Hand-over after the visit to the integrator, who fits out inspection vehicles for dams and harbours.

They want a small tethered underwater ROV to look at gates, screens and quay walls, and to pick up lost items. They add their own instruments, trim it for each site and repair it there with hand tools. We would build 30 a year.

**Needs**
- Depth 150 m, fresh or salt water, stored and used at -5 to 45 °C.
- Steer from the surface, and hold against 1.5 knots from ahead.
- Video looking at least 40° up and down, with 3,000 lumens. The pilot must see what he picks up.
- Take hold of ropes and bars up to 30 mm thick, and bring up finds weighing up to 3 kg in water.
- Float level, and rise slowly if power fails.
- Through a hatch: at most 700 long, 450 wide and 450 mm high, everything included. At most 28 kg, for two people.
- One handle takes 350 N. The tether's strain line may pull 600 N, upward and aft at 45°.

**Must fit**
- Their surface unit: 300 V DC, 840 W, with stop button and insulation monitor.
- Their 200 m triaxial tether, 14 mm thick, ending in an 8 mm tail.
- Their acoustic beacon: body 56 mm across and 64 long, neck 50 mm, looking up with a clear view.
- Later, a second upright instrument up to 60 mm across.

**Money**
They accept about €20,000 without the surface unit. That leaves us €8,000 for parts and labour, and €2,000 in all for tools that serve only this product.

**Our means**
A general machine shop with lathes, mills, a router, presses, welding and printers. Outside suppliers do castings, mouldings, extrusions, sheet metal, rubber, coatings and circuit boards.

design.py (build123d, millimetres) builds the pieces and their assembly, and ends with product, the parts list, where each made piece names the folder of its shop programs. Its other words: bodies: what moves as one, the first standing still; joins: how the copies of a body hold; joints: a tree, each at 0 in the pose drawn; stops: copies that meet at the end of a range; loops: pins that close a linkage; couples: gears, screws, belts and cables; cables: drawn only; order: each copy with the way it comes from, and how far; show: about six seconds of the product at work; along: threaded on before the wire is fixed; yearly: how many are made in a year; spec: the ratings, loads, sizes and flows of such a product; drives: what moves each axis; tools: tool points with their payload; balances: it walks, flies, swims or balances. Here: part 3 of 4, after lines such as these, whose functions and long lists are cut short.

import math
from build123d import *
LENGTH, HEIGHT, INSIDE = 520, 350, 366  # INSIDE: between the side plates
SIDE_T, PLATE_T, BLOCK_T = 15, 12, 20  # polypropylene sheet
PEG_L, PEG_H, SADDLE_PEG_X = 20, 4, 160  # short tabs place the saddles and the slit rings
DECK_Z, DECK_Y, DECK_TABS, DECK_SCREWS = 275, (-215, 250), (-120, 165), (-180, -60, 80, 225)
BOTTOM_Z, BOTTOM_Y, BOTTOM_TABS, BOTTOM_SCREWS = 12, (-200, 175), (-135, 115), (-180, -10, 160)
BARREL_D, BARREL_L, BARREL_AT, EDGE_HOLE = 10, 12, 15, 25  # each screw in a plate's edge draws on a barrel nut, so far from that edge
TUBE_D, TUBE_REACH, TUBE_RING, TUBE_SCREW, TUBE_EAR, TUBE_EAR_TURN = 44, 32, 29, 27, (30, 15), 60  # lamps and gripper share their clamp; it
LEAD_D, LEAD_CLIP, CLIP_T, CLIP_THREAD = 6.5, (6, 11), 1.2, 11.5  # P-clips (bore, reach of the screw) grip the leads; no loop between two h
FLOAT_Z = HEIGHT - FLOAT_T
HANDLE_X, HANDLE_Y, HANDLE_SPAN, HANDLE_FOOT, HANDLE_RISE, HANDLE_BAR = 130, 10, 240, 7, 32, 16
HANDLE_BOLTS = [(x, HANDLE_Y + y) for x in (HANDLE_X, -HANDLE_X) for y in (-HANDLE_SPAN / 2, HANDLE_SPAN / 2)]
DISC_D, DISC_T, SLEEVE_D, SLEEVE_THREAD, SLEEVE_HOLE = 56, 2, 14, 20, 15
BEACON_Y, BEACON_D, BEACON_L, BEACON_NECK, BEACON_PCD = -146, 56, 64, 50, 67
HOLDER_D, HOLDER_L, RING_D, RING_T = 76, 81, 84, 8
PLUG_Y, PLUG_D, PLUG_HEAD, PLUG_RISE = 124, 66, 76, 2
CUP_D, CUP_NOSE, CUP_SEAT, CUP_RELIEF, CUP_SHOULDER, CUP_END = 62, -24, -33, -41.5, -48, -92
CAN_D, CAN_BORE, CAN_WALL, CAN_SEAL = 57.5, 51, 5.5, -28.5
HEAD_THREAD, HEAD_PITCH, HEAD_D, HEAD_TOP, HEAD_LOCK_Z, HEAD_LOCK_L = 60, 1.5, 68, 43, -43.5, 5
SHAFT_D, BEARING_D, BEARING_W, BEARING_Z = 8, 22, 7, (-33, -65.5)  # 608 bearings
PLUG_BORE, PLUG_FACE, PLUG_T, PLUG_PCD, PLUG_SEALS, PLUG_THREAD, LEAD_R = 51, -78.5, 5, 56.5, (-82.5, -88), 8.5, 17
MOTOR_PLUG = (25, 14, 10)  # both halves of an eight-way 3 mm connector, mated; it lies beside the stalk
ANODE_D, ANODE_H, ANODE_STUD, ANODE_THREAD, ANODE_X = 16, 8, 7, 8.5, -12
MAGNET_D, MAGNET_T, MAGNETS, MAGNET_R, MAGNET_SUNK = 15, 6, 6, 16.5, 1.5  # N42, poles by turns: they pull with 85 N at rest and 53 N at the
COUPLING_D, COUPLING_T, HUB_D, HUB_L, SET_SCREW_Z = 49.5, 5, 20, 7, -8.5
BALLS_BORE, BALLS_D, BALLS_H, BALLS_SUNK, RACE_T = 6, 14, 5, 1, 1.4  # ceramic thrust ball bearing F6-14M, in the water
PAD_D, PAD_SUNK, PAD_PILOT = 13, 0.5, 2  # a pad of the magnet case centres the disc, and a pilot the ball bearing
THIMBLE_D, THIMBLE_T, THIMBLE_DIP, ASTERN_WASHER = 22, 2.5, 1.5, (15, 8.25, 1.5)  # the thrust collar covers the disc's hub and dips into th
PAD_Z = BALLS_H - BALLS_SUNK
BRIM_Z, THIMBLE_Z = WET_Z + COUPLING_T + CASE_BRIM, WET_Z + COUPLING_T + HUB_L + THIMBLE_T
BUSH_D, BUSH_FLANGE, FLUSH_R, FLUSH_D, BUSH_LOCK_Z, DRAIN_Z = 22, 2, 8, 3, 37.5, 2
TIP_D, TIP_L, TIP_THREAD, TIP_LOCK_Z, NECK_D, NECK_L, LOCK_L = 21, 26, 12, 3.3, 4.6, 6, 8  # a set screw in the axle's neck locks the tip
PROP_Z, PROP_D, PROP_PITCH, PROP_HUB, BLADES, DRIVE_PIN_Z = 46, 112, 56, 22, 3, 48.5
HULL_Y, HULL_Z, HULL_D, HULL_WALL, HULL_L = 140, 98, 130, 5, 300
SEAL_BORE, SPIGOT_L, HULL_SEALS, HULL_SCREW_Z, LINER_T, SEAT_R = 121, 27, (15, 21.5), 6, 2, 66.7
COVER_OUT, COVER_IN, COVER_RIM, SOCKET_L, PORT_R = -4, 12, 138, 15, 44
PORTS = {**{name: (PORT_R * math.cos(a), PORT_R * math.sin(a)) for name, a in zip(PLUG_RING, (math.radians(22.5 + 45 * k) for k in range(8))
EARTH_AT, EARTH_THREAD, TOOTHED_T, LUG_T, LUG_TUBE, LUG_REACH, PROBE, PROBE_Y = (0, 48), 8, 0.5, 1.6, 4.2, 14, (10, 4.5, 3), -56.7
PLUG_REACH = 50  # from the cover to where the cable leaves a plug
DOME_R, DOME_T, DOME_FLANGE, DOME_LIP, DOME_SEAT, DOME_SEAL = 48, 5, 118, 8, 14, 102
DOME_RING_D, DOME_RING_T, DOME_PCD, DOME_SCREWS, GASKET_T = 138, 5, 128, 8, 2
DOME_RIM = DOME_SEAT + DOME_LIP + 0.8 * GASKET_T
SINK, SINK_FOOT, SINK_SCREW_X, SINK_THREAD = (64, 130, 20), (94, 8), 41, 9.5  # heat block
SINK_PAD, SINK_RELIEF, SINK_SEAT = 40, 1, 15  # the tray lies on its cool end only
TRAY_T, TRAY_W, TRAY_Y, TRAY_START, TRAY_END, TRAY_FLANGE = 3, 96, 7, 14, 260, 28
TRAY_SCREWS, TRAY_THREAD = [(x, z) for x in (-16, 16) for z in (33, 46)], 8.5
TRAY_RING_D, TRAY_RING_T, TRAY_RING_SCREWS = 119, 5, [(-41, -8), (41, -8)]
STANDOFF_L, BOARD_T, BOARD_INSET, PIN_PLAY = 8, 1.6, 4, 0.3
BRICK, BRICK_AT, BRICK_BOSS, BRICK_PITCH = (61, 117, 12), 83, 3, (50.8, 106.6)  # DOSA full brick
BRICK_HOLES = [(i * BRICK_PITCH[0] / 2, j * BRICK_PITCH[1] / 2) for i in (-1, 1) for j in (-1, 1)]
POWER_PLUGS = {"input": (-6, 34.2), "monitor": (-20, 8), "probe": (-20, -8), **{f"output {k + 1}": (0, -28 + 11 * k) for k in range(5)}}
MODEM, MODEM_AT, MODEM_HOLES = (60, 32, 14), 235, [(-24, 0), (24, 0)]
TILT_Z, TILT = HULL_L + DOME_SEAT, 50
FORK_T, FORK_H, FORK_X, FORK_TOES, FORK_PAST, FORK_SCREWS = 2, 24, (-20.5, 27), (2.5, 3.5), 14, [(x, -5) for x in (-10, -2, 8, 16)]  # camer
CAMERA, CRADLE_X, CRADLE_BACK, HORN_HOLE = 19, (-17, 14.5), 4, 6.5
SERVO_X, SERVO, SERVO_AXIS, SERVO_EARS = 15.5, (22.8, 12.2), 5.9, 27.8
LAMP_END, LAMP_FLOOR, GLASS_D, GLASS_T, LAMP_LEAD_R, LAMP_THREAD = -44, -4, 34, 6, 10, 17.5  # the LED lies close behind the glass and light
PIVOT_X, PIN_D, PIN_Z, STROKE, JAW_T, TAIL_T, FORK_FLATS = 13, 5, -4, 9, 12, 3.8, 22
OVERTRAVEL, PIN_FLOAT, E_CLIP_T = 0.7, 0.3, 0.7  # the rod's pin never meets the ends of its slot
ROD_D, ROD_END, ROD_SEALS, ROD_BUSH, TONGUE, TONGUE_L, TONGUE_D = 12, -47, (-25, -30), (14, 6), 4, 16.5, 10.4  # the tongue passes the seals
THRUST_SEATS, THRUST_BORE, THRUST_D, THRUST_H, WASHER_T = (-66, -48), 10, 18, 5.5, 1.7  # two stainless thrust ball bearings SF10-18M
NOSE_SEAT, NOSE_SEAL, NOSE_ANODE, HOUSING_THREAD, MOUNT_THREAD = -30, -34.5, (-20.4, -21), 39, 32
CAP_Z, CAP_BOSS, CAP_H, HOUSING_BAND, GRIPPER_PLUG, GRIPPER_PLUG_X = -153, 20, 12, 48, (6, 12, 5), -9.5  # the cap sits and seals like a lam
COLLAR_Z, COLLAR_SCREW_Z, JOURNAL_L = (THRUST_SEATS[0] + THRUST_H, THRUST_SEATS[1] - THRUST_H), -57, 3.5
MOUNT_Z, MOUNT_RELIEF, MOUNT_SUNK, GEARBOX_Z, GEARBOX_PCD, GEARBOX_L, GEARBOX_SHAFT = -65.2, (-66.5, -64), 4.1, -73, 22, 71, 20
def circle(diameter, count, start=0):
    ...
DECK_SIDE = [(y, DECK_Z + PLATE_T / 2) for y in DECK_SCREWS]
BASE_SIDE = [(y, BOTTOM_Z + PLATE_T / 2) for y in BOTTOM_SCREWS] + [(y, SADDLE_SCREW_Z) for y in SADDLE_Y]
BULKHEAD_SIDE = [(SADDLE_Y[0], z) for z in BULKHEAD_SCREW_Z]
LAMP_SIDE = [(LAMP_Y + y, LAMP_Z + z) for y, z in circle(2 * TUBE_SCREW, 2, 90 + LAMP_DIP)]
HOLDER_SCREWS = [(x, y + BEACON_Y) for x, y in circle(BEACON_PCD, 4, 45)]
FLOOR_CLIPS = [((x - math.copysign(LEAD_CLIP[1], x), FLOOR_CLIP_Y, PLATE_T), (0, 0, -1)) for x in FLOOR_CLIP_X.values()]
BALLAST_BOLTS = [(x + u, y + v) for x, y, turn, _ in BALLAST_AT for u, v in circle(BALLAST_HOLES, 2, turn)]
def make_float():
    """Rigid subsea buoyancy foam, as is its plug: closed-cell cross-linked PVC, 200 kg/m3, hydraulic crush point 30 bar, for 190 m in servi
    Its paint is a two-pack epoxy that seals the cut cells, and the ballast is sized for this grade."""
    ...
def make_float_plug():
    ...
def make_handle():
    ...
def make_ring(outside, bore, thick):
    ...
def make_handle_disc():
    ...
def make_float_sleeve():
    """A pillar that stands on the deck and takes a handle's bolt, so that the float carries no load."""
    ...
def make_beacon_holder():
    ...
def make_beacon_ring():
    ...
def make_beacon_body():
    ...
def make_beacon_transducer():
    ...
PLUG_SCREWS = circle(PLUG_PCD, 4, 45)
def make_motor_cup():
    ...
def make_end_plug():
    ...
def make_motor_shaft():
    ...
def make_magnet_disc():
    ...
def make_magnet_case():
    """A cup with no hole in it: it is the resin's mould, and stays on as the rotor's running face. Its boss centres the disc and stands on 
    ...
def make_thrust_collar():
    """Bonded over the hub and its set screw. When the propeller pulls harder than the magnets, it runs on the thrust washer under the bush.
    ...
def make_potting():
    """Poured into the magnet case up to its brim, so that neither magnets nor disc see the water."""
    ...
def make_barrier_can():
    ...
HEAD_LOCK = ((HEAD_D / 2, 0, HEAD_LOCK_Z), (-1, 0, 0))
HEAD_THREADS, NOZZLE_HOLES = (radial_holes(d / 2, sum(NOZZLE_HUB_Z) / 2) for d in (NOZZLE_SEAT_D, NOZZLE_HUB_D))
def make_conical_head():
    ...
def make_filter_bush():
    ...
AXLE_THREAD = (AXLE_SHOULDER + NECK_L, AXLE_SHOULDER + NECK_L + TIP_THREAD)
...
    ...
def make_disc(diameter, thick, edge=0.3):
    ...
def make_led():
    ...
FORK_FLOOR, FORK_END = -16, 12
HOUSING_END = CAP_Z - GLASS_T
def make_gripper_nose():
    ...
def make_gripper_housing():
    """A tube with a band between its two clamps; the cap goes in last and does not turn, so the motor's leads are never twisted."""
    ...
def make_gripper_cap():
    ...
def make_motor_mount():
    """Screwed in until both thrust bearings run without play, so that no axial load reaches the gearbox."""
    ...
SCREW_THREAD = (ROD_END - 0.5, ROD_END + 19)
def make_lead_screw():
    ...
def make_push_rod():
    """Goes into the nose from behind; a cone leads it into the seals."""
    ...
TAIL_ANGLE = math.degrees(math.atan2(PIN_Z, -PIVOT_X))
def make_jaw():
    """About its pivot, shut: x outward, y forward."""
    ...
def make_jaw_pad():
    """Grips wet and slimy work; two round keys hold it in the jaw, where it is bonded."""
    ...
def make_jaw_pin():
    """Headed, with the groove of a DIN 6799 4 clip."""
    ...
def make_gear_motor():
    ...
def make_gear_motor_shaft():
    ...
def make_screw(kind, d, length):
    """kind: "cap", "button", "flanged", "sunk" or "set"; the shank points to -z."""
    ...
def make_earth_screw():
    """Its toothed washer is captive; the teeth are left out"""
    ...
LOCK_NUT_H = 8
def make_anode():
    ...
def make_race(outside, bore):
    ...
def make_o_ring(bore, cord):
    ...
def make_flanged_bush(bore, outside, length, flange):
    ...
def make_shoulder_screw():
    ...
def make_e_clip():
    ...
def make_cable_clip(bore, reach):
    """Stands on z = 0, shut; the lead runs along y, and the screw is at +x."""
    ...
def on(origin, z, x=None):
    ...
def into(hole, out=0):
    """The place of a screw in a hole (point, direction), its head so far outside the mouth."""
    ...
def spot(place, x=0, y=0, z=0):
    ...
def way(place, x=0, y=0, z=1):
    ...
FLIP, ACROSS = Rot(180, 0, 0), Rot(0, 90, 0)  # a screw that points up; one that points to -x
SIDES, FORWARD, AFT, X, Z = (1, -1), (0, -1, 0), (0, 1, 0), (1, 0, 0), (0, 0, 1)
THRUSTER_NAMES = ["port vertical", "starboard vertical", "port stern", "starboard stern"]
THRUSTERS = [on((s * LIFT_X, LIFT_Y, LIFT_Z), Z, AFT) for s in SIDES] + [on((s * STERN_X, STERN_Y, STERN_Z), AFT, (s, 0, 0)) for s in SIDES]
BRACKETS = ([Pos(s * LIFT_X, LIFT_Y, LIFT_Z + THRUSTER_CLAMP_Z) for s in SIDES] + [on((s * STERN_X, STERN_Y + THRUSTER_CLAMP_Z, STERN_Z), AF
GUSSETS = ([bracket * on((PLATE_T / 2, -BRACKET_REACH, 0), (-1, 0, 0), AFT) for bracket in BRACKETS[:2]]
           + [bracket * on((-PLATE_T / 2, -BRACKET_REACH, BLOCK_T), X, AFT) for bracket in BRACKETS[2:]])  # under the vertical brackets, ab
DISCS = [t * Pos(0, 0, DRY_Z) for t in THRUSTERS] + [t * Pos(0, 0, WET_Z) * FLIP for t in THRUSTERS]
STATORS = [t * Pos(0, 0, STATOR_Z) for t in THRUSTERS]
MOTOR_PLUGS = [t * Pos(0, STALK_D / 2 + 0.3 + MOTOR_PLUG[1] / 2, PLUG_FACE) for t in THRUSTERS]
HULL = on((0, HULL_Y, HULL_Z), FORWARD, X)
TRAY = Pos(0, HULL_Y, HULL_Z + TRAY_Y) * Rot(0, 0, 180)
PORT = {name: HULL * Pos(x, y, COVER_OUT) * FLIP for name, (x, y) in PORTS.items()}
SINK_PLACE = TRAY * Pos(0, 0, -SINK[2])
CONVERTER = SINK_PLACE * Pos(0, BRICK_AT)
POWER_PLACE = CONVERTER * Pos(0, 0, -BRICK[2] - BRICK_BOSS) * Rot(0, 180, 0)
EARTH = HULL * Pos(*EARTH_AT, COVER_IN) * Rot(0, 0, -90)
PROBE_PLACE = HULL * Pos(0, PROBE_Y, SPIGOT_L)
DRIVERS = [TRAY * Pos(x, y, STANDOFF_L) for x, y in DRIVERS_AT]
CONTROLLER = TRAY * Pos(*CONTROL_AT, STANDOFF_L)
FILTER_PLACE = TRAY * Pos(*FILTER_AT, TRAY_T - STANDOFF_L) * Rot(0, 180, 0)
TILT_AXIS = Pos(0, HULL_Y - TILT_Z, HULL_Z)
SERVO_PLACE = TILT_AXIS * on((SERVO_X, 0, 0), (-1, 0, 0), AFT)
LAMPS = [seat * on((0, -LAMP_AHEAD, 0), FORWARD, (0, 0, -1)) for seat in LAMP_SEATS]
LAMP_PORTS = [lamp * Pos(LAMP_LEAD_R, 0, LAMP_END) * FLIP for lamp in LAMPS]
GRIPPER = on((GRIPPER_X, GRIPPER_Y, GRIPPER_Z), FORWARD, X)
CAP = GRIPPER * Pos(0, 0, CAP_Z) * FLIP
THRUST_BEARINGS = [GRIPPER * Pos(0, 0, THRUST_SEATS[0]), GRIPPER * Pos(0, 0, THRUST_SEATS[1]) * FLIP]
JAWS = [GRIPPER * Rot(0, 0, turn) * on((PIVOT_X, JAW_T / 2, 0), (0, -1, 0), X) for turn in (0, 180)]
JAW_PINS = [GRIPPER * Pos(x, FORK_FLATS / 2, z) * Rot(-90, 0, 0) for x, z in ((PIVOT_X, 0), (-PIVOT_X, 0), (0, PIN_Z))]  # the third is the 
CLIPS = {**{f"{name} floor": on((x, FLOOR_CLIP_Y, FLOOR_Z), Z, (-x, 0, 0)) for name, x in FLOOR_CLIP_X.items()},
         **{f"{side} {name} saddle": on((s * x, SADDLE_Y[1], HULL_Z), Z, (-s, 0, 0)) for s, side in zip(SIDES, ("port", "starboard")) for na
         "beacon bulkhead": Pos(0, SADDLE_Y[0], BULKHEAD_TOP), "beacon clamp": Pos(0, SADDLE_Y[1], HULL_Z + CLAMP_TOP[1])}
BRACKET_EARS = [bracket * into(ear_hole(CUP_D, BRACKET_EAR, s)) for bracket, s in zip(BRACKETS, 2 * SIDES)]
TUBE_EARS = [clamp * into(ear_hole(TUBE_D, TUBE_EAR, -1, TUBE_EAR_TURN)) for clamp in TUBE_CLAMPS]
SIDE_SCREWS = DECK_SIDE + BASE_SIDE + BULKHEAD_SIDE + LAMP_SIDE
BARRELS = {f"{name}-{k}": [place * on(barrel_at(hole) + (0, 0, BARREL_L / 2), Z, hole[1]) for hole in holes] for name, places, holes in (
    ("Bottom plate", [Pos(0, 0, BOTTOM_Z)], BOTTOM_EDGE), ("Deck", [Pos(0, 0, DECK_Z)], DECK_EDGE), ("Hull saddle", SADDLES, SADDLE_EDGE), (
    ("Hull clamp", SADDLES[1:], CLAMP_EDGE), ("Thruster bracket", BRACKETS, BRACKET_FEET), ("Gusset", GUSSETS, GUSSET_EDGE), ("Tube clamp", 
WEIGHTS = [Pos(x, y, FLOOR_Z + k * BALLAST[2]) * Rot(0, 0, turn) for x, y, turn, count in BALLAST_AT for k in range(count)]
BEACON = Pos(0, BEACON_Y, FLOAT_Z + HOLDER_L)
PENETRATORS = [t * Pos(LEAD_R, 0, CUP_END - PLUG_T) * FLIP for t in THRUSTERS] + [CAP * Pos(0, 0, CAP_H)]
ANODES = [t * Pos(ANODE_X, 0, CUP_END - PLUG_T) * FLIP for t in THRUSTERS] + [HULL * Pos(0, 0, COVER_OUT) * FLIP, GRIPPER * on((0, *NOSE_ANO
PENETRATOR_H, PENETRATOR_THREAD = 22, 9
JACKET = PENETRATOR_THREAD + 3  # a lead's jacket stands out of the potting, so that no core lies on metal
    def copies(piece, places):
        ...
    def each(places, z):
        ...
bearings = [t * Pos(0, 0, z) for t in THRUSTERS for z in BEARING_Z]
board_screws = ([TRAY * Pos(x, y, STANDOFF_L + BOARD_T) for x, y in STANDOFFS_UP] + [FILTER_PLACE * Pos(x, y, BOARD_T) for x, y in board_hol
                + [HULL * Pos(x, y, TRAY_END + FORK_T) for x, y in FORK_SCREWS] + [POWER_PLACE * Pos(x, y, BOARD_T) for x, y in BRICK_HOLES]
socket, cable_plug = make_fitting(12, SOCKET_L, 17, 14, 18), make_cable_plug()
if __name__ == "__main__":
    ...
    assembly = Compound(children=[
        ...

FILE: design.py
        *copies(make_screw("flanged", 6, 50), [Pos(x, y, BOTTOM_Z) * FLIP for x, y in BALLAST_BOLTS[2:]]),  # Side ballast bolt
        *copies(make_cable_clip(*LEAD_CLIP), CLIPS.values()),  # Cable clip
        *copies(make_screw("button", 4, 12), [clip * Pos(LEAD_CLIP[1], 0, 2 * CLIP_T) for clip in CLIPS.values()]),  # Clip screw
        Pos(0, 0, FLOAT_Z) * make_float(),  # Float-1
        Pos(0, PLUG_Y, HEIGHT) * make_float_plug(),  # Float plug-1
        *copies(make_float_sleeve(), [Pos(x, y, FLOAT_Z) for x, y in HANDLE_BOLTS]),  # Float sleeve
        *copies(make_screw("flanged", 6, 25), [Pos(x, y, DECK_Z) * FLIP for x, y in HANDLE_BOLTS]),  # Sleeve screw
        *copies(make_handle_disc(), [Pos(x, y, HEIGHT) for x, y in HANDLE_BOLTS]),  # Handle disc
        *copies(make_handle(), [on((s * HANDLE_X - BLOCK_T / 2, HANDLE_Y, HEIGHT + DISC_T), X, AFT) for s in SIDES]),  # Handle
        *copies(make_screw("flanged", 6, 25), [Pos(x, y, HEIGHT + DISC_T + HANDLE_FOOT) for x, y in HANDLE_BOLTS]),  # Handle bolt
        Pos(0, BEACON_Y, FLOAT_Z) * make_beacon_holder(),  # Beacon holder-1
        BEACON * make_beacon_body(),  # Beacon body-1
        BEACON * make_beacon_transducer(),  # Beacon transducer-1
        BEACON * make_beacon_ring(),  # Beacon ring-1
        *copies(make_screw("sunk", 4, 16), [Pos(x, y, FLOAT_Z + HOLDER_L + RING_T) for x, y in HOLDER_SCREWS]),  # Beacon ring screw
        *copies(make_screw("cap", 4, 20), [Pos(x, y, DECK_Z) * FLIP for x, y in HOLDER_SCREWS]),  # Holder screw
        *copies(make_motor_cup(), THRUSTERS),  # Motor cup
        *copies(make_stator_stack(), STATORS),  # Motor stator
        *copies(make_stator_windings(), STATORS),  # Motor windings
        *copies(make_hall_board(), STATORS),  # Motor Hall board
        *copies(make_motor_rotor(), STATORS),  # Motor rotor
        *copies(make_motor_shaft(), THRUSTERS),  # Motor shaft
        *copies(make_race(12.5, SHAFT_D), bearings),  # Bearing inner ring
        *copies(make_race(BEARING_D, 12.7), bearings),  # Bearing outer ring
        *copies(make_end_plug(), THRUSTERS),  # End plug
        *copies(make_o_ring(48, 2), [t * Pos(0, 0, z) for t in THRUSTERS for z in PLUG_SEALS]),  # Plug O-ring
        *copies(make_screw("cap", 3, 12), [t * Pos(x, y, CUP_END - PLUG_T) * FLIP for t in THRUSTERS for x, y in PLUG_SCREWS]),  # Plug screw
        *copies(make_fitting(10, PENETRATOR_THREAD, 16, 13, PENETRATOR_H), PENETRATORS),  # Penetrator
        *copies(make_housing(MOTOR_PLUG), MOTOR_PLUGS),  # Motor connector
        *copies(make_anode(), ANODES),  # Anode
        *copies(make_magnet_disc(), DISCS),  # Magnet disc
        *copies(make_disc(MAGNET_D, MAGNET_T, 0.2), [disc * Pos(x, y, -MAGNET_SUNK) for disc in DISCS for x, y in circle(2 * MAGNET_R, MAGNETS)]),  # Magnet
        *copies(make_screw("set", 4, 6), [disc * Pos(SHAFT_D / 2 + 5.5, 0, SET_SCREW_Z) * ACROSS for disc in DISCS]),  # Disc set screw
        *copies(make_screw("sunk", 4, 10), each(DISCS, -PAD_SUNK)),  # Disc screw
        *copies(make_magnet_case(), THRUSTERS),  # Magnet case
        *copies(make_thrust_collar(), THRUSTERS),  # Thrust collar
        *copies(make_potting(), THRUSTERS),  # Potting
        *copies(make_ring(*ASTERN_WASHER), each(THRUSTERS, THIMBLE_Z)),  # Thrust washer
        *copies(make_o_ring(47, 2), each(THRUSTERS, CAN_SEAL)),  # Can O-ring
        *copies(make_barrier_can(), THRUSTERS),  # Barrier can
        *copies(make_ring(BALLS_D, BALLS_BORE + 0.2, RACE_T), each(THRUSTERS, -BALLS_SUNK)),  # Wet bearing housing washer
        *copies(make_ring(BALLS_D - 0.2, BALLS_BORE, BALLS_H - RACE_T - 0.05), [t * Pos(0, 0, PAD_Z) * FLIP for t in THRUSTERS]),  # Wet bearing shaft washer
        *copies(make_propeller_axle(), THRUSTERS),  # Propeller axle
        *copies(make_conical_head(), THRUSTERS),  # Conical head
        *copies(make_filter_bush(), THRUSTERS),  # Filter bush
        *copies(make_disc(3, 20), [t * Pos(-10, 0, DRIVE_PIN_Z) * ACROSS for t in THRUSTERS]),  # Drive pin
        *copies(make_right_propeller(), each(THRUSTERS[0::2], PROP_Z)),  # Right-hand propeller
        *copies(make_left_propeller(), each(THRUSTERS[1::2], PROP_Z)),  # Left-hand propeller
        *copies(make_propeller_tip(), each(THRUSTERS, PROP_Z + PROP_HUB)),  # Propeller tip
        *copies(make_screw("set", 3, LOCK_L), [t * Pos(r + LOCK_L, 0, z) * ACROSS for t in THRUSTERS for r, z in ((BUSH_D / 2 + 0.045, BUSH_LOCK_Z), (NECK_D / 2, PROP_Z + PROP_HUB + TIP_LOCK_Z))]),  # Lock screw
        *copies(make_nozzle(), THRUSTERS),  # Nozzle
        *copies(make_screw("sunk", 4, 12), [t * into(hole) for t in THRUSTERS for hole in NOZZLE_HOLES]),  # Nozzle screw
        *copies(make_screw("set", 3, HEAD_LOCK_L), [t * into(HEAD_LOCK, -0.25) for t in THRUSTERS]),  # Head lock screw
        HULL * make_hull_tube(),  # Hull tube-1
        HULL * make_rear_cover(),  # Rear cover-1
        HULL * Pos(0, 0, HULL_L) * make_dome_flange(),  # Dome flange-1
        *copies(make_o_ring(116, 3), [HULL * Pos(0, 0, z) for z in (*HULL_SEALS, *(HULL_L - s for s in HULL_SEALS))]),  # Hull O-ring
        *copies(make_screw("sunk", 4, 10), [HULL * into(hole) for hole in TUBE_HOLES]),  # Hull screw
        HULL * Pos(0, 0, TILT_Z - 0.8) * make_o_ring(DOME_SEAL, 3),  # Dome O-ring-1
        HULL * Pos(0, 0, TILT_Z) * make_dome(),  # Dome-1
        HULL * Pos(0, 0, TILT_Z + DOME_LIP) * make_dome_gasket(),  # Dome gasket-1
        HULL * Pos(0, 0, HULL_L + DOME_RIM) * make_dome_ring(),  # Dome ring-1
        *copies(make_screw("cap", 4, 12), [HULL * Pos(x, y, HULL_L + DOME_RIM + DOME_RING_T) for x, y in circle(DOME_PCD, DOME_SCREWS, 22.5)]),  # Dome screw
        *copies(socket, [PORT[name] for name in THRUSTER_NAMES]),  # Hull socket

        *copies(cable_plug, [PORT[name] for name in THRUSTER_NAMES]),  # Cable plug
        PORT["lamps"] * socket,  # Lamp socket-1
        PORT["lamps"] * make_cable_plug(tail=14.5),  # Lamp plug-1
        PORT["gripper"] * socket,  # Gripper socket-1
        PORT["gripper"] * cable_plug,  # Gripper plug-1
        PORT["beacon"] * socket,  # Beacon socket-1
        PORT["beacon"] * cable_plug,  # Beacon plug-1
        PORT["tether"] * socket,  # Tether socket-1
        PORT["tether"] * cable_plug,  # Tether plug-1
        PORT["depth"] * make_fitting(12, SOCKET_L, 17, 12, 12),  # Depth sensor-1
        PORT["vent"] * make_fitting(12, 12, 17, 10, 9),  # Vent plug-1
        EARTH * make_earth_lug(),  # Earth lug-1
        EARTH * Pos(0, 0, LUG_T) * make_earth_screw(),  # Earth screw-1
        PROBE_PLACE * make_housing(PROBE),  # Leak probe-1
        SINK_PLACE * make_heat_block(),  # Heat block-1
        *copies(make_screw("cap", 5, 16), [HULL * Pos(x, y, COVER_IN + SINK_FOOT[1]) for x, y in SINK_SCREWS]),  # Block screw
        TRAY * make_tray(),  # Tray-1
        HULL * Pos(0, 0, TRAY_END) * make_tray_ring(),  # Tray ring-1
        *copies(make_screw("sunk", 4, 10), [TRAY * Pos(x, y, TRAY_T) for x, y in TRAY_SCREWS]),  # Tray screw
        *copies(make_ring(4.2, 3, STANDOFF_L), [TRAY * Pos(x, y) for x, y in STANDOFFS_UP] + [TRAY * Pos(x, y, TRAY_T) * FLIP for x, y in STANDOFFS_DOWN]),  # Standoff
        CONVERTER * make_converter(),  # Power converter-1
        *copies(make_screw("cap", 3, 20), [SINK_PLACE * Pos(x, y, SINK_SEAT) for x, y in BRICK_SCREWS]),  # Converter screw
        POWER_PLACE * make_power_board(),  # Power board-1
        TRAY * Pos(0, MODEM_AT) * make_modem(),  # Tether modem-1
        *copies(make_screw("button", 3, 8), [TRAY * Pos(x, y, TRAY_T) for x, y in MODEM_SCREWS] + [HULL * Pos(x, y, TRAY_END + TRAY_RING_T) for x, y in TRAY_RING_SCREWS]),  # Module screw
        *copies(make_driver_board(), DRIVERS),  # Driver board
        CONTROLLER * make_control_board(),  # Control board-1
        FILTER_PLACE * make_filter_board(),  # Filter board-1
        *copies(make_screw("button", 3, 6), board_screws),  # Board screw
        HULL * Pos(0, 0, TRAY_END) * make_pivot_bracket(),  # Pivot bracket-1
        HULL * Pos(0, 0, TRAY_END) * make_servo_bracket(),  # Servo bracket-1
        TILT_AXIS * make_camera_cradle(),  # Camera cradle-1
        TILT_AXIS * make_camera(),  # Camera-1
        *copies(make_screw("cap", 2, 8), [TILT_AXIS * on((x, CAMERA / 2 + CRADLE_BACK, z), AFT) for x, z in CAMERA_SCREWS]),  # Camera screw
        TILT_AXIS * Pos(FORK_X[0] + FORK_T, 0, 0) * ACROSS * make_flanged_bush(4, 5.5, 4, 9.5),  # Tilt bush-1
        TILT_AXIS * on((CRADLE_X[0], 0, 0), (-1, 0, 0)) * make_shoulder_screw(),  # Tilt pivot screw-1
        SERVO_PLACE * make_servo_case(),  # Tilt servo case-1
        SERVO_PLACE * make_servo_output(),  # Tilt servo output-1
        SERVO_PLACE * make_servo_horn(),  # Tilt servo horn-1
        *copies(make_screw("cap", 2, 6), [SERVO_PLACE * Pos(x, 0, -0.5) * FLIP for x in (-HORN_HOLE, HORN_HOLE)]),  # Horn screw
        *copies(make_screw("cap", 2, 5), [SERVO_PLACE * Pos(x, 0, SERVO_X - FORK_X[1] - 2.5) * FLIP for x in SERVO_HOLES]),  # Servo screw
        *copies(make_lamp_body(), LAMPS),  # Lamp body
        *copies(socket, LAMP_PORTS),  # Lamp inlet
        *copies(cable_plug, LAMP_PORTS),  # Lamp tail plug
        *copies(make_led(), each(LAMPS, LAMP_FLOOR)),  # Lamp LED
        *copies(make_o_ring(33, 2), each([*LAMPS, CAP], GLASS_T / 2)),  # Lamp O-ring
        *copies(make_disc(GLASS_D, GLASS_T - 0.2), LAMPS),  # Lamp glass
        *copies(make_lamp_bezel(), [*LAMPS, CAP]),  # Lamp bezel
        GRIPPER * make_gripper_nose(),  # Gripper nose-1
        GRIPPER * make_gripper_housing(),  # Gripper housing-1
        CAP * make_gripper_cap(),  # Gripper cap-1
        CAP * Pos(GRIPPER_PLUG_X, 0) * FLIP * make_housing(GRIPPER_PLUG),  # Gripper connector-1
        GRIPPER * Pos(0, 0, NOSE_SEAL) * make_o_ring(37, 2),  # Housing O-ring-1
        *copies(make_o_ring(ROD_D, 2), [GRIPPER * Pos(0, 0, z) for z in ROD_SEALS]),  # Rod O-ring
        GRIPPER * Pos(0, 0, FORK_FLOOR) * FLIP * make_ring(ROD_BUSH[0], ROD_D + 0.06, ROD_BUSH[1]),  # Rod bush-1
        *copies(make_ring(THRUST_D, THRUST_BORE + 0.2, WASHER_T), THRUST_BEARINGS),  # Thrust bearing housing washer
        *copies(make_ring(THRUST_D - 0.2, THRUST_BORE, THRUST_H - WASHER_T - 0.05), each(THRUST_BEARINGS, WASHER_T + 0.05)),  # Thrust bearing shaft washer
        GRIPPER * make_motor_mount(),  # Motor mount-1
        GRIPPER * Pos(0, 0, GEARBOX_Z) * make_gear_motor(),  # Gripper motor-1
        GRIPPER * Pos(0, 0, GEARBOX_Z) * make_gear_motor_shaft(),  # Gripper motor shaft-1
        *copies(make_screw("cap", 3, 8), [GRIPPER * Pos(x, y, MOUNT_Z - MOUNT_SUNK) for x, y in circle(GEARBOX_PCD, 4, 45)]),  # Motor screw
        GRIPPER * make_lead_screw(),  # Lead screw-1
        GRIPPER * Pos(8.5, 0, COLLAR_SCREW_Z) * ACROSS * make_screw("set", 4, 6),  # Collar set screw-1
        GRIPPER * make_push_rod(),  # Push rod-1
        *copies(make_jaw(), JAWS),  # Jaw
        *copies(make_jaw_pad(), JAWS),  # Jaw pad
        *copies(make_jaw_pin(), JAW_PINS),  # Jaw pin
        *copies(make_e_clip(), [pin * Pos(0, 0, -FORK_FLATS - PIN_FLOAT - E_CLIP_T) * Rot(0, 0, 90) for pin in JAW_PINS]),  # Jaw pin clip
    ])


# ================================================================ the product
def made(name, material, finish, **more):
    return {name: {"folder": name.lower().replace(" ", "_").replace("-", "_"), "material": material, "finish": finish, **more}}


def thread(male, d, pitch, start, end, x=0, y=0):
    return {"male": male, "d": d, "pitch": pitch, "from": [x, y, start], "to": [x, y, end]}


def bought(name, what, material, finish, grams=None, **more):
    return {name: {"bought": what, "material": material, "finish": finish, **({"grams": grams} if grams else {}), **more}}


def some(name, *numbers):
    return [f"{name}-{n}" for n in numbers]


def batch(name, i, count):
    """The copies that belong to unit number i, which has count of them."""
    return some(name, *range((i - 1) * count + 1, i * count + 1))


def put(what, side=None, travel=40, **more):
    return {"put": [what] if isinstance(what, str) else what, **({"from": list(side), "travel": travel} if side else {}), **more}


def group(name, *steps):
    return {"group": name, "steps": list(steps)}


def terminal(place, x=0, y=0, z=0, out=(0, 0, 1)):
    """Where a cable ends, and the way it leaves there."""
    return spot(place, x, y, z), way(place, *out)


def lead(d, finish, start, points, end, body="frame", straight=0):
    """A cable that runs smoothly from a terminal on a body, through points or clips, to one on the frame; straight: the length that a fitting holds."""
    path = [Vector(p[0] if len(p) == 2 else p) for p in (start, *points, end)]
    if straight:
        held = lead(d, finish, (path[0] + Vector(start[1]) * straight, start[1]), points, end)
        return {**held, "through": [[body, *start], *held["through"]]}
    bends = [((here - before).normalized() + (after - here).normalized()).normalized() for before, here, after in zip(path, path[1:], path[2:])]
    ways = [Vector(start[1]), *(Vector(p[1]) if len(p) == 2 else bend for p, bend in zip(points, bends)), -Vector(end[1])]
    return {"d": d, "finish": finish, "through": [["frame" if k else body, list(p), [round(v, 3) for v in w]] for k, (p, w) in enumerate(zip(path, ways))]}


ALU, POM, A4, NBR = "aluminium 6061-T6", "acetal (POM)", "stainless steel 316", "rubber NBR"
NATURAL, BLACK, ANODISED, STEEL, RUBBER, YELLOW = "#dedcd2 plastic", "black plastic", "black anodised aluminium", "stainless steel", "black rubber", "#fbd820 paint"
OLIVE = "#6a5a32 anodised aluminium"
MOTOR = "frameless brushless motor 50 x 14, 48 V, 4.4 A, 3800 rpm, 0.42 N m, Hall sensors"
GEAR_MOTOR = "planetary gear motor 28 x 71, 100:1, 12 V, 0.7 A, 60 rpm, 0.6 N m, stainless output shaft"
TILT_SERVO = "hobby servo micro 13 g, metal gears, potentiometer, 5 V, 0.18 N m"
THRUST_BEARING = "stainless thrust ball bearing SF10-18M, 10 x 18 x 5.5"
WET_BEARING = "full ceramic thrust ball bearing F6-14M, 6 x 14 x 5, PEEK cage, runs in water"
BEACON_UNIT = "acoustic positioning beacon 56 mm, 12 V, 300 m"
# Screws in metal that have no lock nut, and the motor mount, get medium thread lock; those of the dome, the earth and the anodes get grease only.
# The frame's M6 screws have a locking patch, and take 1.2 N m.
FASTENERS = {"Deck screw": "ISO10642 M6x35", "Tow screw": "ISO10642 M6x45", "Eye nut": "ISO4032 M8", "Beacon ring screw": "ISO10642 M4x16", "Holder screw": "ISO4762 M4x20", "Plug screw": "ISO4762 M3x12", "Disc set screw": "ISO4026 M4x6",
             "Disc screw": "ISO10642 M4x10", "Drive pin": "ISO2338 3x20", "Nozzle screw": "ISO10642 M4x12", "Head lock screw": "ISO4026 M3x5", "Hull screw": "ISO10642 M4x10",
             "Dome screw": "ISO4762 M4x12", "Block screw": "ISO4762 M5x16", "Converter screw": "ISO4762 M3x20", "Tray screw": "ISO10642 M4x10",
             "Standoff": "STANDOFF M3x8", "Module screw": "ISO7380 M3x8", "Board screw": "ISO7380 M3x6", "Camera screw": "ISO4762 M2x8", "Horn screw": "ISO4762 M2x6",
             "Servo screw": "ISO4762 M2x5", "Motor screw": "ISO4762 M3x8", "Collar set screw": "ISO4026 M4x6", "Lock screw": "ISO4026 M3x8", "Clip screw": "ISO7380 M4x12", "Jaw pin clip": "DIN6799 4"}
FLANGED = {"Frame screw": (35, 9.5), "Handle bolt": (25, 7.5), "Sleeve screw": (25, 7.5), "Bracket bolt": (70, 17), "Ring screw": (40, 10.5), "Bulkhead screw": (40, 10.5),
           "Gusset screw": (40, 10.5), "Grip bolt": (35, 9.5), "Bow ballast bolt": (70, 17), "Side ballast bolt": (50, 13)}  # length, grams
# Each circuit has its own number of pins, so that no plug fits another's socket
CONNECTORS = {("Hull socket", "Cable plug"): "8 pins, keyed, 300 V, 10 A", ("Lamp socket", "Lamp plug"): "4 pins, keyed, two tails, 300 V, 10 A", ("Gripper socket", "Gripper plug"): "2 pins, keyed, 300 V, 10 A",
              ("Beacon socket", "Beacon plug"): "5 pins, keyed, 300 V, 10 A", ("Tether socket", "Tether plug"): "triaxial, earth mates first, 600 V, 5 A"}
WET_MATES = {**CONNECTORS, ("Lamp inlet", "Lamp tail plug"): "3 pins, keyed, 300 V, 10 A"}  # each tail of the lamps' lead is unplugged at its lamp
O_RINGS = {"Plug": "48x2", "Can": "47x2", "Hull": "116x3", "Dome": "102x3", "Lamp": "33x2", "Housing": "37x2", "Rod": "12x2"}
SOCKET_THREADS = [thread(True, 12, 1.5, 0, -SOCKET_L), thread(True, 14, 1, 8, 18)]
PIECES = [
    *(made(name, "PP", NATURAL) for name in ("Bottom plate", "Side plate", "Deck", "Deck beam", "Hull saddle", "Bulkhead", "Hull clamp", "Thruster bracket", "Gusset", "Tube clamp")),
    made("Hull key", POM, BLACK), made("Tether grip", POM, BLACK),
    made("Handle", POM, "#f4f2ea plastic"), made("Handle disc", "PP", "#f6e3b4 plastic"),
    *(made(name, A4, STEEL) for name in ("Tow plate", "Ballast weight", "Float sleeve", "Jaw pin")),
    made("Float", "foam", YELLOW), made("Float plug", "foam", YELLOW),
    made("Beacon holder", POM, BLACK), made("Beacon ring", POM, "white plastic"),
    made("Motor cup", ALU, ANODISED, threads=[thread(True, HEAD_THREAD, HEAD_PITCH, CUP_SEAT, CUP_RELIEF)]),
    made("End plug", ALU, ANODISED), made("Motor shaft", "stainless steel 303", STEEL), made("Magnet disc", "stainless steel 430", "black paint"),
    made("Barrier can", "PPS-GF40", "brown plastic"), made("Magnet case", A4, STEEL), made("Thrust collar", A4, STEEL), made("Filter bush", POM, "white plastic"),
    made("Propeller axle", A4, STEEL, threads=[thread(True, 6, 1, *AXLE_THREAD)]),
    made("Conical head", POM, BLACK, threads=[thread(False, HEAD_THREAD, HEAD_PITCH, CUP_SHOULDER + 1, CUP_SEAT)]),
    *(made(name, "ASA", BLACK) for name in ("Right-hand propeller", "Left-hand propeller")), made("Nozzle", "PETG", BLACK),
    made("Propeller tip", POM, "white plastic", threads=[thread(False, 6, 1, 0, TIP_TAPPED)]),
    *(made(name, ALU, ANODISED) for name in ("Hull tube", "Rear cover", "Dome flange", "Dome ring")),
    made("Dome gasket", "rubber EPDM", RUBBER), made("Tray", "aluminium 5052-H32", "aluminium"), made("Tray ring", POM, BLACK),
    *(made(name, "aluminium 5052-H32", "aluminium") for name in ("Pivot bracket", "Servo bracket")), made("Camera cradle", POM, BLACK),
    *(made(name, "FR4", "green") for name in ("Driver board", "Control board", "Filter board")),
    made("Lamp body", ALU, "aluminium", threads=[thread(True, TUBE_D, 1, -4, GLASS_T)]), made("Lamp bezel", ALU, "aluminium", threads=[thread(False, TUBE_D, 1, -4, GLASS_T - 2.5)]),
    made("Gripper nose", ALU, OLIVE, threads=[thread(True, HOUSING_THREAD, 1, -52, -42), thread(False, MOUNT_THREAD, 1, GEARBOX_Z, MOUNT_RELIEF[0])]),
    made("Gripper housing", ALU, ANODISED, threads=[thread(False, HOUSING_THREAD, 1, -53, -40.5), thread(True, TUBE_D, 1, HOUSING_END, CAP_Z + 4)]),
    made("Motor mount", ALU, ANODISED, threads=[thread(True, MOUNT_THREAD, 1, GEARBOX_Z, MOUNT_Z)]),
    made("Lead screw", "phosphor bronze", "bronze", threads=[thread(True, 8, 1.25, *SCREW_THREAD)]),
    made("Push rod", A4, STEEL, threads=[thread(False, 8, 1.25, ROD_END, ROD_END + 21)]), made("Jaw", ALU, OLIVE),
    made("Jaw pad", NBR, RUBBER), made("Gripper cap", ALU, ANODISED), made("Heat block", "aluminium 6063-T6", "aluminium"), made("Power board", "FR4", "green"),
    *(bought(name, size, A4, STEEL) for name, size in FASTENERS.items()),
    *(bought(name, f"flanged button head screw M6 x {length}, ISO 7380-2, stainless A4", A4, STEEL, grams, threads=[thread(True, 6, 1, 0, -length)]) for name, (length, grams) in FLANGED.items()),
    bought("Lock nut", "flanged nylon-insert lock nut M6, DIN 6926, stainless A4", A4, STEEL, 3.8, threads=[thread(False, 6, 1, 0, LOCK_NUT_H)]),
    bought("Barrel nut", "cross dowel barrel nut M6, 10 x 12, slotted, stainless A4", A4, STEEL, 5.2,
           threads=[{"male": False, "d": 6, "pitch": 1, "from": [-BARREL_D / 2, 0, -BARREL_L / 2], "to": [BARREL_D / 2, 0, -BARREL_L / 2]}]),
    bought("Hull bolt", "hex flange bolt M6 x 110, DIN 6921, stainless A4", A4, STEEL, 29, threads=[thread(True, 6, 1, -86, -110)]),
    bought("Thrust washer", "plain thrust washer 8 x 15 x 1.5, plastic, for use in water", "filled pps with solid lubricant", "dark grey plastic", 0.3),
    bought("Anode", "zinc anode 16 x 8 with M4 stud", "zinc", "zinc", 11, threads=[thread(True, 4, 0.7, 0, -ANODE_STUD)]),
    *(bought(f"{name} O-ring", f"ORING {size}", NBR, RUBBER) for name, size in O_RINGS.items()),
    bought("Saddle liner", "endless flat rubber band 130 x 2 x 20", "rubber EPDM", RUBBER, 19),
    bought("Cable clip", "nylon P-clip 6 mm, 10 wide, M4, black", "pa6", BLACK, 0.65),
    bought("Eye bolt", "eye bolt DIN580 M8, 140 kg, stainless A4", A4, STEEL, 47, threads=[thread(True, 8, 1.25, -13, 0)]),
    bought("Beacon body", BEACON_UNIT, ALU, "#3d9ad6 paint", 290), bought("Beacon transducer", BEACON_UNIT, "polyurethane", "#1c3446 plastic", 15),
    bought("Motor stator", MOTOR, "laminated silicon steel", "steel", 69.3), bought("Motor windings", MOTOR, "copper, potted", "copper", 43),
    bought("Motor Hall board", MOTOR, "glass-epoxy board", "green", 1.9), bought("Motor rotor", MOTOR, "steel ring with neodymium magnets", "nickel", 48.8),
    {"Bearing inner ring": {"bought": "BEARING 608"}, "Bearing outer ring": {"bought": "BEARING 608"}, "Magnet": {"bought": "MAGNET 15x6"}},
    bought("Potting", "epoxy potting resin", "epoxy", BLACK, 8.5),
    bought("Motor connector", "keyed in-line connector, 2 x 4 contacts at 3 mm, 10 A", "pa6", BLACK, 4), bought("Gripper connector", "keyed in-line connector, 2 contacts, 2 A", "pa6", "white plastic", 0.4),
    bought("Penetrator", "potted cable penetrator M10 x 1 with face seal, cable 6.5 mm, 300 m", ALU, ANODISED, 14, threads=[thread(True, 10, 1, 0, -PENETRATOR_THREAD)]),
    *(bought(name, f"wet-mate bulkhead socket M12 x 1.5 with face seal, {kind}", A4, STEEL, 32, threads=SOCKET_THREADS) for (name, _), kind in WET_MATES.items()),
    *(bought(name, f"wet-mate cable plug with locking sleeve, {kind}", "neoprene and acetal", BLACK, 16, threads=[thread(False, 14, 1, 8, 18)]) for (_, name), kind in WET_MATES.items()),
    bought("Earth screw", "button head screw M4 x 8 with captive toothed lock washer, stainless A4", A4, STEEL, 1.4, threads=[thread(True, 4, 0.7, 0, TOOTHED_T - 8)]),
    bought("Earth lug", "bare ring terminal 2.5 mm2, M4", "copper, tinned", "tin", 1.2), bought("Leak probe", "self-adhesive leak probe, sponge tip, two wires", "glass-epoxy board", "blue plastic", 0.3),
    bought("Depth sensor", "pressure sensor 30 bar, flush diaphragm, M12 x 1.5 with face seal, I2C", A4, STEEL, 28, threads=SOCKET_THREADS[:1]),
    bought("Vent plug", "vacuum test plug M12 x 1.5 with face seal", A4, STEEL, 24, threads=[thread(True, 12, 1.5, 0, -12)]),
    bought("Dome", "acrylic camera dome 106 mm, wall 5, flange 118, 300 m", "acrylic", "clear", 115),
    bought("Power converter", "isolated DC-DC converter, full brick, 200 to 425 V in, 48 V 16 A out", "aluminium base, potted", BLACK, 230,
           threads=[thread(False, 3, 0.5, 0, -BRICK[2] - BRICK_BOSS, x, y) for x, y in BRICK_HOLES]),
    bought("Tether modem", "coaxial video and data modem module, 12 V 2 W", "aluminium case", "aluminium", 35, threads=[thread(False, 3, 0.5, 0, -7, x, y) for x, y in MODEM_HOLES]),
    bought("Camera", "colour camera 19 mm, 1/3 inch, 700 lines, lens 2.1 mm, 100 degrees, 12 V 1 W", "aluminium and glass", BLACK, 14,
           threads=[{"male": False, "d": 2, "pitch": 0.4, "from": [x, CAMERA / 2, z], "to": [x, CAMERA / 2 - 5, z]} for x, z in CAMERA_SCREWS]),
    bought("Tilt servo case", TILT_SERVO, "pa6, glass-filled", BLACK, 12.4), bought("Tilt servo output", TILT_SERVO, "brass", "brass", 0.6), bought("Tilt servo horn", TILT_SERVO, "pom", "white plastic", 0.4),
    bought("Tilt bush", "flanged plain bush 4 x 5.5 x 4, flange 9.5, plastic", "filled pa6 with solid lubricant", "dark grey plastic", 0.13),
    bought("Rod bush", "plain bush 12 x 14 x 6, plastic, for use in water", "filled pps with solid lubricant", "dark grey plastic", 0.4),
    bought("Thrust bearing housing washer", THRUST_BEARING, "stainless steel 440C", STEEL, 2.1), bought("Thrust bearing shaft washer", THRUST_BEARING, "stainless steel 440C", STEEL, 3.3),
    bought("Wet bearing housing washer", WET_BEARING, "zirconia ceramic", "white", 1), bought("Wet bearing shaft washer", WET_BEARING, "zirconia ceramic", "white", 1.6),
    bought("Tilt pivot screw", "shoulder screw 4 x 6, M3", A4, STEEL, 1.7, threads=[thread(True, 3, 0.5, 0, -7)]),
    bought("Lamp LED", "COB LED 36 V 10 W, 1800 lm, 120 degrees, 13.5 x 13.5", "ceramic", "#f6e58a plastic", 0.7),
    bought("Lamp glass", "toughened glass window 34 x 5.8", "glass", "clear", 13),
    bought("Gripper motor", GEAR_MOTOR, "steel and zinc", "steel", 171, threads=[thread(False, 3, 0.5, 0, -5, x, y) for x, y in circle(GEARBOX_PCD, 4, 45)]),
    bought("Gripper motor shaft", GEAR_MOTOR, "stainless steel 420", STEEL, 5.3),
]

bodies, joins, joints, drives, steps = {"frame": ["Bottom plate-1"]}, [], [], [], []
for i, (name, t) in enumerate(zip(THRUSTER_NAMES, THRUSTERS), 1):
    def n(piece, offset=0):
        return f"{piece}-{i + offset}"

    out, back, side = way(t), way(t, z=-1), way(t, 1, 0, 0)
    propeller = f"{'Right' if i % 2 else 'Left'}-hand propeller-{(i + 1) // 2}"
    dry, wet, inner, outer = batch("Magnet", i, MAGNETS), batch("Magnet", i + 4, MAGNETS), batch("Bearing inner ring", i, 2), batch("Bearing outer ring", i, 2)
    locks, races = batch("Lock screw", i, 2), [n("Wet bearing housing washer"), n("Wet bearing shaft washer")]
    bodies[f"{name} rotor"] = [n("Motor shaft"), n("Motor rotor"), *inner, n("Magnet disc"), n("Disc screw"), n("Disc set screw"), *dry, n("Propeller axle"), n("Magnet disc", 4), n("Disc screw", 4),
                               n("Disc set screw", 4), *wet, n("Magnet case"), n("Thrust collar"), n("Thrust washer"), races[1], n("Potting"), n("Drive pin"), propeller, n("Propeller tip"), locks[1]]
    joins += [[n("Motor stator"), n("Motor cup"), "glue"], [n("Motor rotor"), n("Motor shaft"), "glue"], *([ring, n("Motor shaft"), "press"] for ring in inner),
              [outer[0], n("Motor cup"), "press"], *([m, n("Magnet disc"), "glue"] for m in dry), *([m, n("Magnet disc", 4), "glue"] for m in [*wet, n("Potting")]),
              [n("Magnet case"), n("Potting"), "glue"], [n("Thrust collar"), n("Propeller axle"), "glue"], [n("Thrust collar"), n("Potting"), "glue"],
              [n("Motor connector"), n("End plug"), "glue"], [n("Filter bush"), n("Conical head"), "press"], [n("Thruster bracket"), n("Motor cup"), "clamp"]]
    joints.append({"name": f"{name} thruster", "type": "hinge", "on": "frame", "moves": f"{name} rotor", "at": spot(t), "axis": out})
    # Bearings and the wet disc take 0.02 N m of the rated torque; the rest gives 40 N at 2700 rpm. The peak is the driver's current limit, under the coupling's slip;
    # over 0.7 N m astern the rotor leaves its ball bearing, and the thrust washer takes up to 35 N
    drives.append({"joint": f"{name} thruster", "by": [n("Motor stator"), n("Motor rotor")], "rated": 0.42, "peak": 0.9, "speed": 18000})
    steps += [
        group(f"dry disc {i}", put(n("Magnet disc")), put(dry, out, 10)),
        group(f"wet disc {i}", put(n("Magnet disc", 4)), put(n("Propeller axle"), out, 20), put(n("Disc screw", 4), back, 12), put(n("Disc set screw", 4), side, 10),
              put(wet, back, 10), put(n("Magnet case"), back, 15), put(n("Thrust collar"), out, 80), put(n("Potting"), in_place="poured")),
        group(f"rotor {i}", put(n("Motor shaft")), put(n("Motor rotor"), back), put([inner[0], outer[0]], out), put([inner[1], outer[1]], back, 15)),
        group(f"end plug {i}", put(n("End plug")), put(batch("Plug O-ring", i, 2), out, 30), put([n("Penetrator"), n("Anode")], back, 15), put(n("Motor connector"), way(t, 0, 1, 0), 20)),
        group(f"head {i}", put(n("Conical head")), put(n("Filter bush"), back, 90), put(locks[0], side, 25)),
        group(f"thruster {i}", put(n("Motor cup")), put([n("Motor stator"), n("Motor windings"), n("Motor Hall board")], back, 60), put(f"@rotor {i}", back, 85),
              put(f"@end plug {i}", back, 40), put(batch("Plug screw", i, 4), back, 15), put(f"@dry disc {i}", out, 20), put(n("Disc screw"), out, 15), put(n("Disc set screw"), side, 25),
              put(n("Can O-ring"), out, 30), put(n("Barrier can"), out, 35), put(races, out, 10), put(f"@wet disc {i}", out, 10), put(n("Thrust washer"), out, 70),
              put(f"@head {i}", out, 140), put(n("Head lock screw"), side, 10),
              put(n("Drive pin"), side, 20), put(n("Nozzle"), out, 70), *(put(screw, way(t * into(hole)), 14) for screw, hole in zip(batch("Nozzle screw", i, 4), NOZZLE_HOLES)),
              put(propeller, out, 50), put(n("Propeller tip"), out, 25), put(locks[1], side, 10))]


def close_ring(k):
    """The bolt and nut that draw slit ring k shut: four brackets, then four tube clamps."""
    bolt, head, length = (f"Bracket bolt-{k}", BRACKET_EARS[k - 1], 70) if k <= 4 else (f"Ring screw-{k - 4}", TUBE_EARS[k - 5], 40)
    off = way(head, z=-10.5)
    between = [off, [0, 0, 50], way(head, z=-40), [0, 260, 0]]  # the vertical thrusters' nuts come from astern, over the hull
    return [put(bolt, way(head), length + 1), put(f"Lock nut-{k}", path=between if k <= 2 else [off])]


def with_nuts(plate):
    """The step that pushes a plate's barrel nuts into it."""
    first = 1 + sum(len(places) for places in list(BARRELS.values())[:list(BARRELS).index(plate)])
    return group(plate.lower().replace("-", " ") + " with nuts", put(plate), put(some("Barrel nut", *range(first, first + len(BARRELS[plate]))), way(BARRELS[plate][0]), BLOCK_T))


def nutted(*plates):
    return [f"@{with_nuts(plate)['group']}" for plate in plates]


def side_screws(i, places):
    """The frame screws at these places of side plate i."""
    return put([batch("Frame screw", i, len(SIDE_SCREWS))[SIDE_SCREWS.index(place)] for place in places], (SIDES[i - 1], 0, 0), 37)


UPWARD, DOWNWARD, PORTWARD, STARBOARD = Z, (0, 0, -1), X, (-1, 0, 0)
steps += [with_nuts(plate) for plate in BARRELS]
for i, (bracket, gusset) in enumerate(zip(BRACKETS, GUSSETS), 1):
    steps.append(group(f"mount {i}", put(nutted(f"Thruster bracket-{i}")), put(nutted(f"Gusset-{i}"), way(gusset, 0, 1, 0), 10), put(f"Gusset screw-{i}", way(gusset, 0, -1, 0), 42)))
for i, lamp in enumerate(LAMPS, 1):
    ahead, behind = way(lamp), way(lamp, z=-1)
    joins += [[f"Lamp LED-{i}", f"Lamp body-{i}", "glue"], [f"Tube clamp-{i}", f"Lamp body-{i}", "clamp"], [f"Tube clamp-{i + 2}", "Gripper housing-1", "clamp"], [f"Jaw pad-{i}", f"Jaw-{i}", "glue"],
              [f"Saddle liner-{i}", "Hull tube-1", "glue"], [("Bulkhead-1", "Hull clamp-1")[i - 1], f"Saddle liner-{i}", "clamp"]]  # drawn down until the liner is squeezed by 15%
    steps += [group(f"lamp {i}", put(f"Lamp body-{i}"), put(f"Lamp inlet-{i}", behind, 20), put(f"Lamp LED-{i}", ahead, 25), put(f"Lamp O-ring-{i}", ahead, 10),
                    put(f"Lamp glass-{i}", ahead, 10), put(f"Lamp bezel-{i}", ahead, 15), put(nutted(f"Tube clamp-{i}"), behind, 50), *close_ring(i + 4)),
              group(f"side {i}", put(f"Side plate-{i}"), put(f"@lamp {i}", (-SIDES[i - 1], 0, 0), 10), side_screws(i, LAMP_SIDE)),
              group(f"stern drive {i}", put(f"@thruster {i + 2}"), put(f"@mount {i + 2}", FORWARD, 110), *close_ring(i + 2)),
              group(f"jaw {i}", put(f"Jaw-{i}"), put(f"Jaw pad-{i}", UPWARD, 15))]
joins += [["Float plug-1", "Float-1", "glue"], ["Tilt bush-1", "Pivot bracket-1", "press"], ["Rod bush-1", "Gripper nose-1", "press"], ["Gripper connector-1", "Gripper cap-1", "glue"],
          ["Leak probe-1", "Rear cover-1", "glue"], ["Power board-1", "Power converter-1", "solder"],
          *([s, "Tray-1", "press"] for s in batch("Standoff", 1, len(STANDOFFS_UP + STANDOFFS_DOWN)))]  # the standoffs clinch themselves; their heads are left out
tail = [math.cos(math.radians(TAIL_ANGLE)), math.sin(math.radians(TAIL_ANGLE)), 0]
hull_sockets, hull_plugs = ([*batch(pairs[0], 1, len(THRUSTERS)), *(f"{name}-1" for name in pairs[1:])] for pairs in zip(*CONNECTORS))
steps += [
    group("screw drive", put(["Gripper motor-1", "Gripper motor shaft-1"]), put("Motor mount-1", FORWARD, 25), put(batch("Motor screw", 1, 4), FORWARD, 25),
          put(["Thrust bearing shaft washer-1", "Thrust bearing housing washer-1"], FORWARD, 20), put("Lead screw-1", FORWARD, 20), put("Collar set screw-1", PORTWARD, 10),
          put(["Thrust bearing shaft washer-2", "Thrust bearing housing washer-2"], FORWARD, 30), put("Push rod-1", FORWARD, 25)),
    group("gripper housing", put("Gripper housing-1"), put(nutted("Tube clamp-3"), FORWARD, 75), put(nutted("Tube clamp-4"), AFT, 40), put("Lamp O-ring-3", AFT, 10)),
    group("gripper cap", put("Gripper cap-1"), put("Penetrator-5", AFT, 15), put("Gripper connector-1", FORWARD, 10)),
    group("gripper", put("Gripper nose-1"), put(some("Rod O-ring", 1, 2), FORWARD, 50), put("Rod bush-1", FORWARD), put("@screw drive", AFT, 80),
          *(put(f"@jaw {k}", way(jaw, -tail[0], -tail[1], 0), 35) for k, jaw in enumerate(JAWS, 1)), put(some("Jaw pin", 1, 2, 3), UPWARD, 30),
          put(some("Jaw pin clip", 1, 2, 3), FORWARD, 10), put("Anode-6", DOWNWARD, 12), put("Housing O-ring-1", AFT, 115),
          put("@gripper housing", AFT, 120), put("@gripper cap", AFT, 15), put("Lamp bezel-3", AFT, 45), *close_ring(7), *close_ring(8)),
    group("camera", put("Camera cradle-1"), put("Camera-1", FORWARD, 25), put(some("Camera screw", 1, 2), AFT, 10), put("Tilt servo horn-1", PORTWARD, 5), put(some("Horn screw", 1, 2), PORTWARD, 6)),
    group("converter", put("Heat block-1"), put("Power converter-1", DOWNWARD, 10), put(batch("Converter screw", 1, 4), UPWARD, 30), put("Power board-1", DOWNWARD, 10), put(batch("Board screw", 8, 4), DOWNWARD, 10)),
    group("tray", put("Tray-1"), put(batch("Standoff", 1, 20), DOWNWARD, 10), put(batch("Standoff", 6, 4), UPWARD, 10), put("Tether modem-1", DOWNWARD, 30), put(some("Module screw", 1, 2), UPWARD, 10)),
    group("dome", put("Dome flange-1"), put(some("Hull O-ring", 3, 4), AFT, 20), put("Dome O-ring-1", FORWARD, 15), put("Dome-1", FORWARD, 15), put("Dome gasket-1", FORWARD, 50),
          put("Dome ring-1", FORWARD, 50), put(batch("Dome screw", 1, DOME_SCREWS), FORWARD, 15)),
    group("tube", put("Hull tube-1"), put("Saddle liner-1", FORWARD, 80), put("Saddle liner-2", AFT, 80)),
    group("hull", put("Rear cover-1"), put(some("Hull O-ring", 1, 2), FORWARD, 20), put([*hull_sockets, "Depth sensor-1", "Vent plug-1", "Anode-5"], AFT, 20),
          put(["Earth lug-1", "Leak probe-1"], FORWARD, 20), put("Earth screw-1", FORWARD, 25), put("@converter", FORWARD, 20), put(some("Block screw", 1, 2), FORWARD, 25),
          put("@tray", FORWARD, 135), put(batch("Tray screw", 1, 4), UPWARD, 15),
          put([*batch("Driver board", 1, 4), "Control board-1"], UPWARD, 25), put(batch("Board screw", 1, 20), UPWARD, 10), put("Filter board-1", DOWNWARD, 20), put(batch("Board screw", 6, 4), DOWNWARD, 10),
          put("Tray ring-1", FORWARD, 10), put(some("Module screw", 3, 4), FORWARD, 10),
          put(["Pivot bracket-1", "Servo bracket-1"], FORWARD, 10), put(batch("Board screw", 7, 4), FORWARD, 10), put("Tilt bush-1", PORTWARD, 8), put("@camera", FORWARD, 35), put("Tilt pivot screw-1", STARBOARD, 15),
          put(["Tilt servo case-1", "Tilt servo output-1"], PORTWARD, 20), put(some("Servo screw", 1, 2), PORTWARD, 8), put("@tube", FORWARD, 345), put("@dome", FORWARD, 70),
          *(put(some("Hull screw", k, k + 4), way(HULL * into(hole)), 12) for k, hole in enumerate(TUBE_HOLES[:4], 1)), put(hull_plugs, AFT, 15)),
    group("deck", put(nutted("Deck-1")), put("Tow plate-1", DOWNWARD, 10), put("Deck beam-1", DOWNWARD, 10), put(some("Tow screw", 1, 2, 3, 4), UPWARD, 47), put(batch("Lock nut", 3, 4), DOWNWARD, 20),
          put("Eye bolt-1", UPWARD, 30), put("Eye nut-1", DOWNWARD, 12), put("Beacon holder-1", UPWARD, 10), put(batch("Holder screw", 1, 4), DOWNWARD, 22),
          *(step for k in range(1, 5) for step in (put(f"Float sleeve-{k}", UPWARD, 10), put(f"Sleeve screw-{k}", DOWNWARD, 27))),
          put("Tether grip-1", STARBOARD, 10), put("Tether grip-2", STARBOARD, 10), put(some("Grip bolt", 1, 2), STARBOARD, 37), put(some("Lock nut", 17, 18), PORTWARD, 15),
          *(step for i in (1, 2) for step in (put(f"@stern drive {i}", DOWNWARD, 15), put(batch("Deck screw", i, 3), UPWARD, 37)))),

    group("float", put("Float-1"), put("Float plug-1", UPWARD, 75)),
    put(nutted("Bottom plate-1")), *(put(nutted(f"Hull saddle-{i}"), UPWARD, 10) for i in (1, 2)), put("Hull key-1", UPWARD, 15),
    put("@gripper", path=[[0, 0, PEG_H + 0.5], [0, -140, 0]]), put(some("Frame screw", *range(2 * len(SIDE_SCREWS) + 1, 2 * len(SIDE_SCREWS) + 5)), DOWNWARD, 37),
    *(put(weight, UPWARD, 20) for weight in batch("Ballast weight", 1, len(WEIGHTS))), put([*some("Bow ballast bolt", 1, 2), *some("Side ballast bolt", 1, 2)], DOWNWARD, 72),
    put(batch("Lock nut", 4, 4), UPWARD, 35), put(batch("Cable clip", 1, len(FLOOR_CLIPS)), UPWARD, 10), put(batch("Clip screw", 1, len(FLOOR_CLIPS)), UPWARD, 14),
    put("@hull", UPWARD, 90), *(put(nutted(plate), UPWARD, 75) for plate in ("Bulkhead-1", "Hull clamp-1")), put(batch("Hull bolt", 1, 4), DOWNWARD, 112),
    *(step for i in (1, 2) for step in (put(f"@mount {i}", path=[[0, PEG_H + 1, 0], [0, 0, 100]]), put(batch("Bulkhead screw", i, 3), FORWARD, 42))),
    *(put(some(name, *range(len(FLOOR_CLIPS) + 1, len(CLIPS) + 1)), UPWARD, 14) for name in ("Cable clip", "Clip screw")),
    put("@side 2", STARBOARD, 80), side_screws(2, BASE_SIDE + BULKHEAD_SIDE), put("@deck", path=[[SIDE_T + 3, 0, 0], [0, 0, 260]]), side_screws(2, DECK_SIDE),
    put("@side 1", PORTWARD, 80), side_screws(1, DECK_SIDE + BASE_SIDE + BULKHEAD_SIDE), *(put(f"Lamp tail plug-{i}", way(port), 12) for i, port in enumerate(LAMP_PORTS, 1)),
    *(step for i in (1, 2) for step in (put(f"@thruster {i}", UPWARD, 260), *close_ring(i))),
    put("@float", UPWARD, 100), put(batch("Handle disc", 1, 4), UPWARD, 10), put(some("Handle", 1, 2), UPWARD, 10), put(batch("Handle bolt", 1, 4), UPWARD, 50),
    put(["Beacon body-1", "Beacon transducer-1"], UPWARD, 90), put("Beacon ring-1", UPWARD, 25), put(batch("Beacon ring screw", 1, 4), UPWARD, 20)]


def outside(name, x=0):
    return terminal(PORT[name], x, z=PLUG_REACH)


def inside(name, x=0, y=0):
    return terminal(HULL, PORTS[name][0] + x, PORTS[name][1] + y, COVER_OUT + SOCKET_L)


def potted(k):
    """The end of a lead's jacket inside its penetrator, where the cores come out; it faces the water."""
    return terminal(PENETRATORS[k], z=-JACKET)


def cores(k, x, y=0):
    return terminal(PENETRATORS[k], x, y, -JACKET, DOWNWARD)


def plug(board, at):
    return terminal(board, *at, BOARD_T)


def clipped(name):
    """Where a lead enters and leaves a P-clip on its way aft."""
    x, y, z = spot(CLIPS[name], z=LEAD_CLIP[0] / 2 + CLIP_T)
    return [((x, y + along, z), AFT) for along in (-6, 6)]


def output(k):
    return plug(POWER_PLACE, POWER_PLUGS[f"output {k}"])


def within(place, *points):
    return [spot(place, *point) for point in points]


def in_water(side, *points):
    return [(side * x, y, z) for x, y, z in points]


# Rails
#   300 V, 2.8 A   from the surface unit by the core and inner screen of the triaxial tether, through the filter board's 4 A fuse, chokes and blocking diode, to the power board;
#                  it floats against earth, and the surface unit's insulation monitor cuts it
#   earth          the tether's outer screen, by the socket and a green-yellow wire to a screw of its own in the rear cover; hull, heat block and tray are bonded to that
#   48 V, 16 A     from the converter through the power board's shunt and five fuses: 6.3 A to each driver board, 3.15 A to the control board.
#                  Four thrusters at their rating take 13.2 A and the rest 1 A; the controller reads the shunt and the converter's heat, and eases the thrusters to stay under 15 A
#   12 V, 1 A      control board, for camera, modem and the 5 V module; a second 12 V, 1 A for the gripper alone; a third, 0.5 A and short-proof, for the beacon alone
#   5 V, 1 A       control board, for the tilt servo; 3.3 V, 0.2 A from it for controller, compass and depth sensor
#   12 V, 0.5 A    on each driver board, for its gates and Hall sensors
# Drivers and inputs
#   thrusters      a driver board each (4.4 A in the motor, limited to 9.4 A); an 8-core lead takes three phases and the Hall sensors to a hull socket
#   gripper        DRV8871 bridge on the control board, limited to 1 A, by the gripper lead; the controller reads its current, stops it at a stall and homes it on the rod's collar
#   tilt servo     pulse output of the control board; its potentiometer is inside it
#   lamps          two HV9961 dimmers, 36 V 0.27 A, by a lead with one plug at the hull and one at each lamp
#   camera         video through the control board to the modem, and by the filter board onto the tether
#   depth, beacon  I2C and serial port of the control board
#   leak probe     at the hull's lowest point, by the power board's monitor lead to the control board
#   stop           the button on the surface unit cuts the 300 V; with no command a driver board stops its motor. There are no brakes and no fans.
RED, GREY, GREEN = "red plastic", "grey plastic", "#9acd32 plastic"
POWER_D, EARTH_D, SIGNAL_D = 3.2, 2.4, 2
POTTED = JACKET + PENETRATOR_H
SPLICE, SPLICE_WAY = (-122, 388, 340), (-0.66, 0.63, 0.41)
SLEEVE_END = tuple(Vector(SPLICE) + Vector(SPLICE_WAY) * 55)
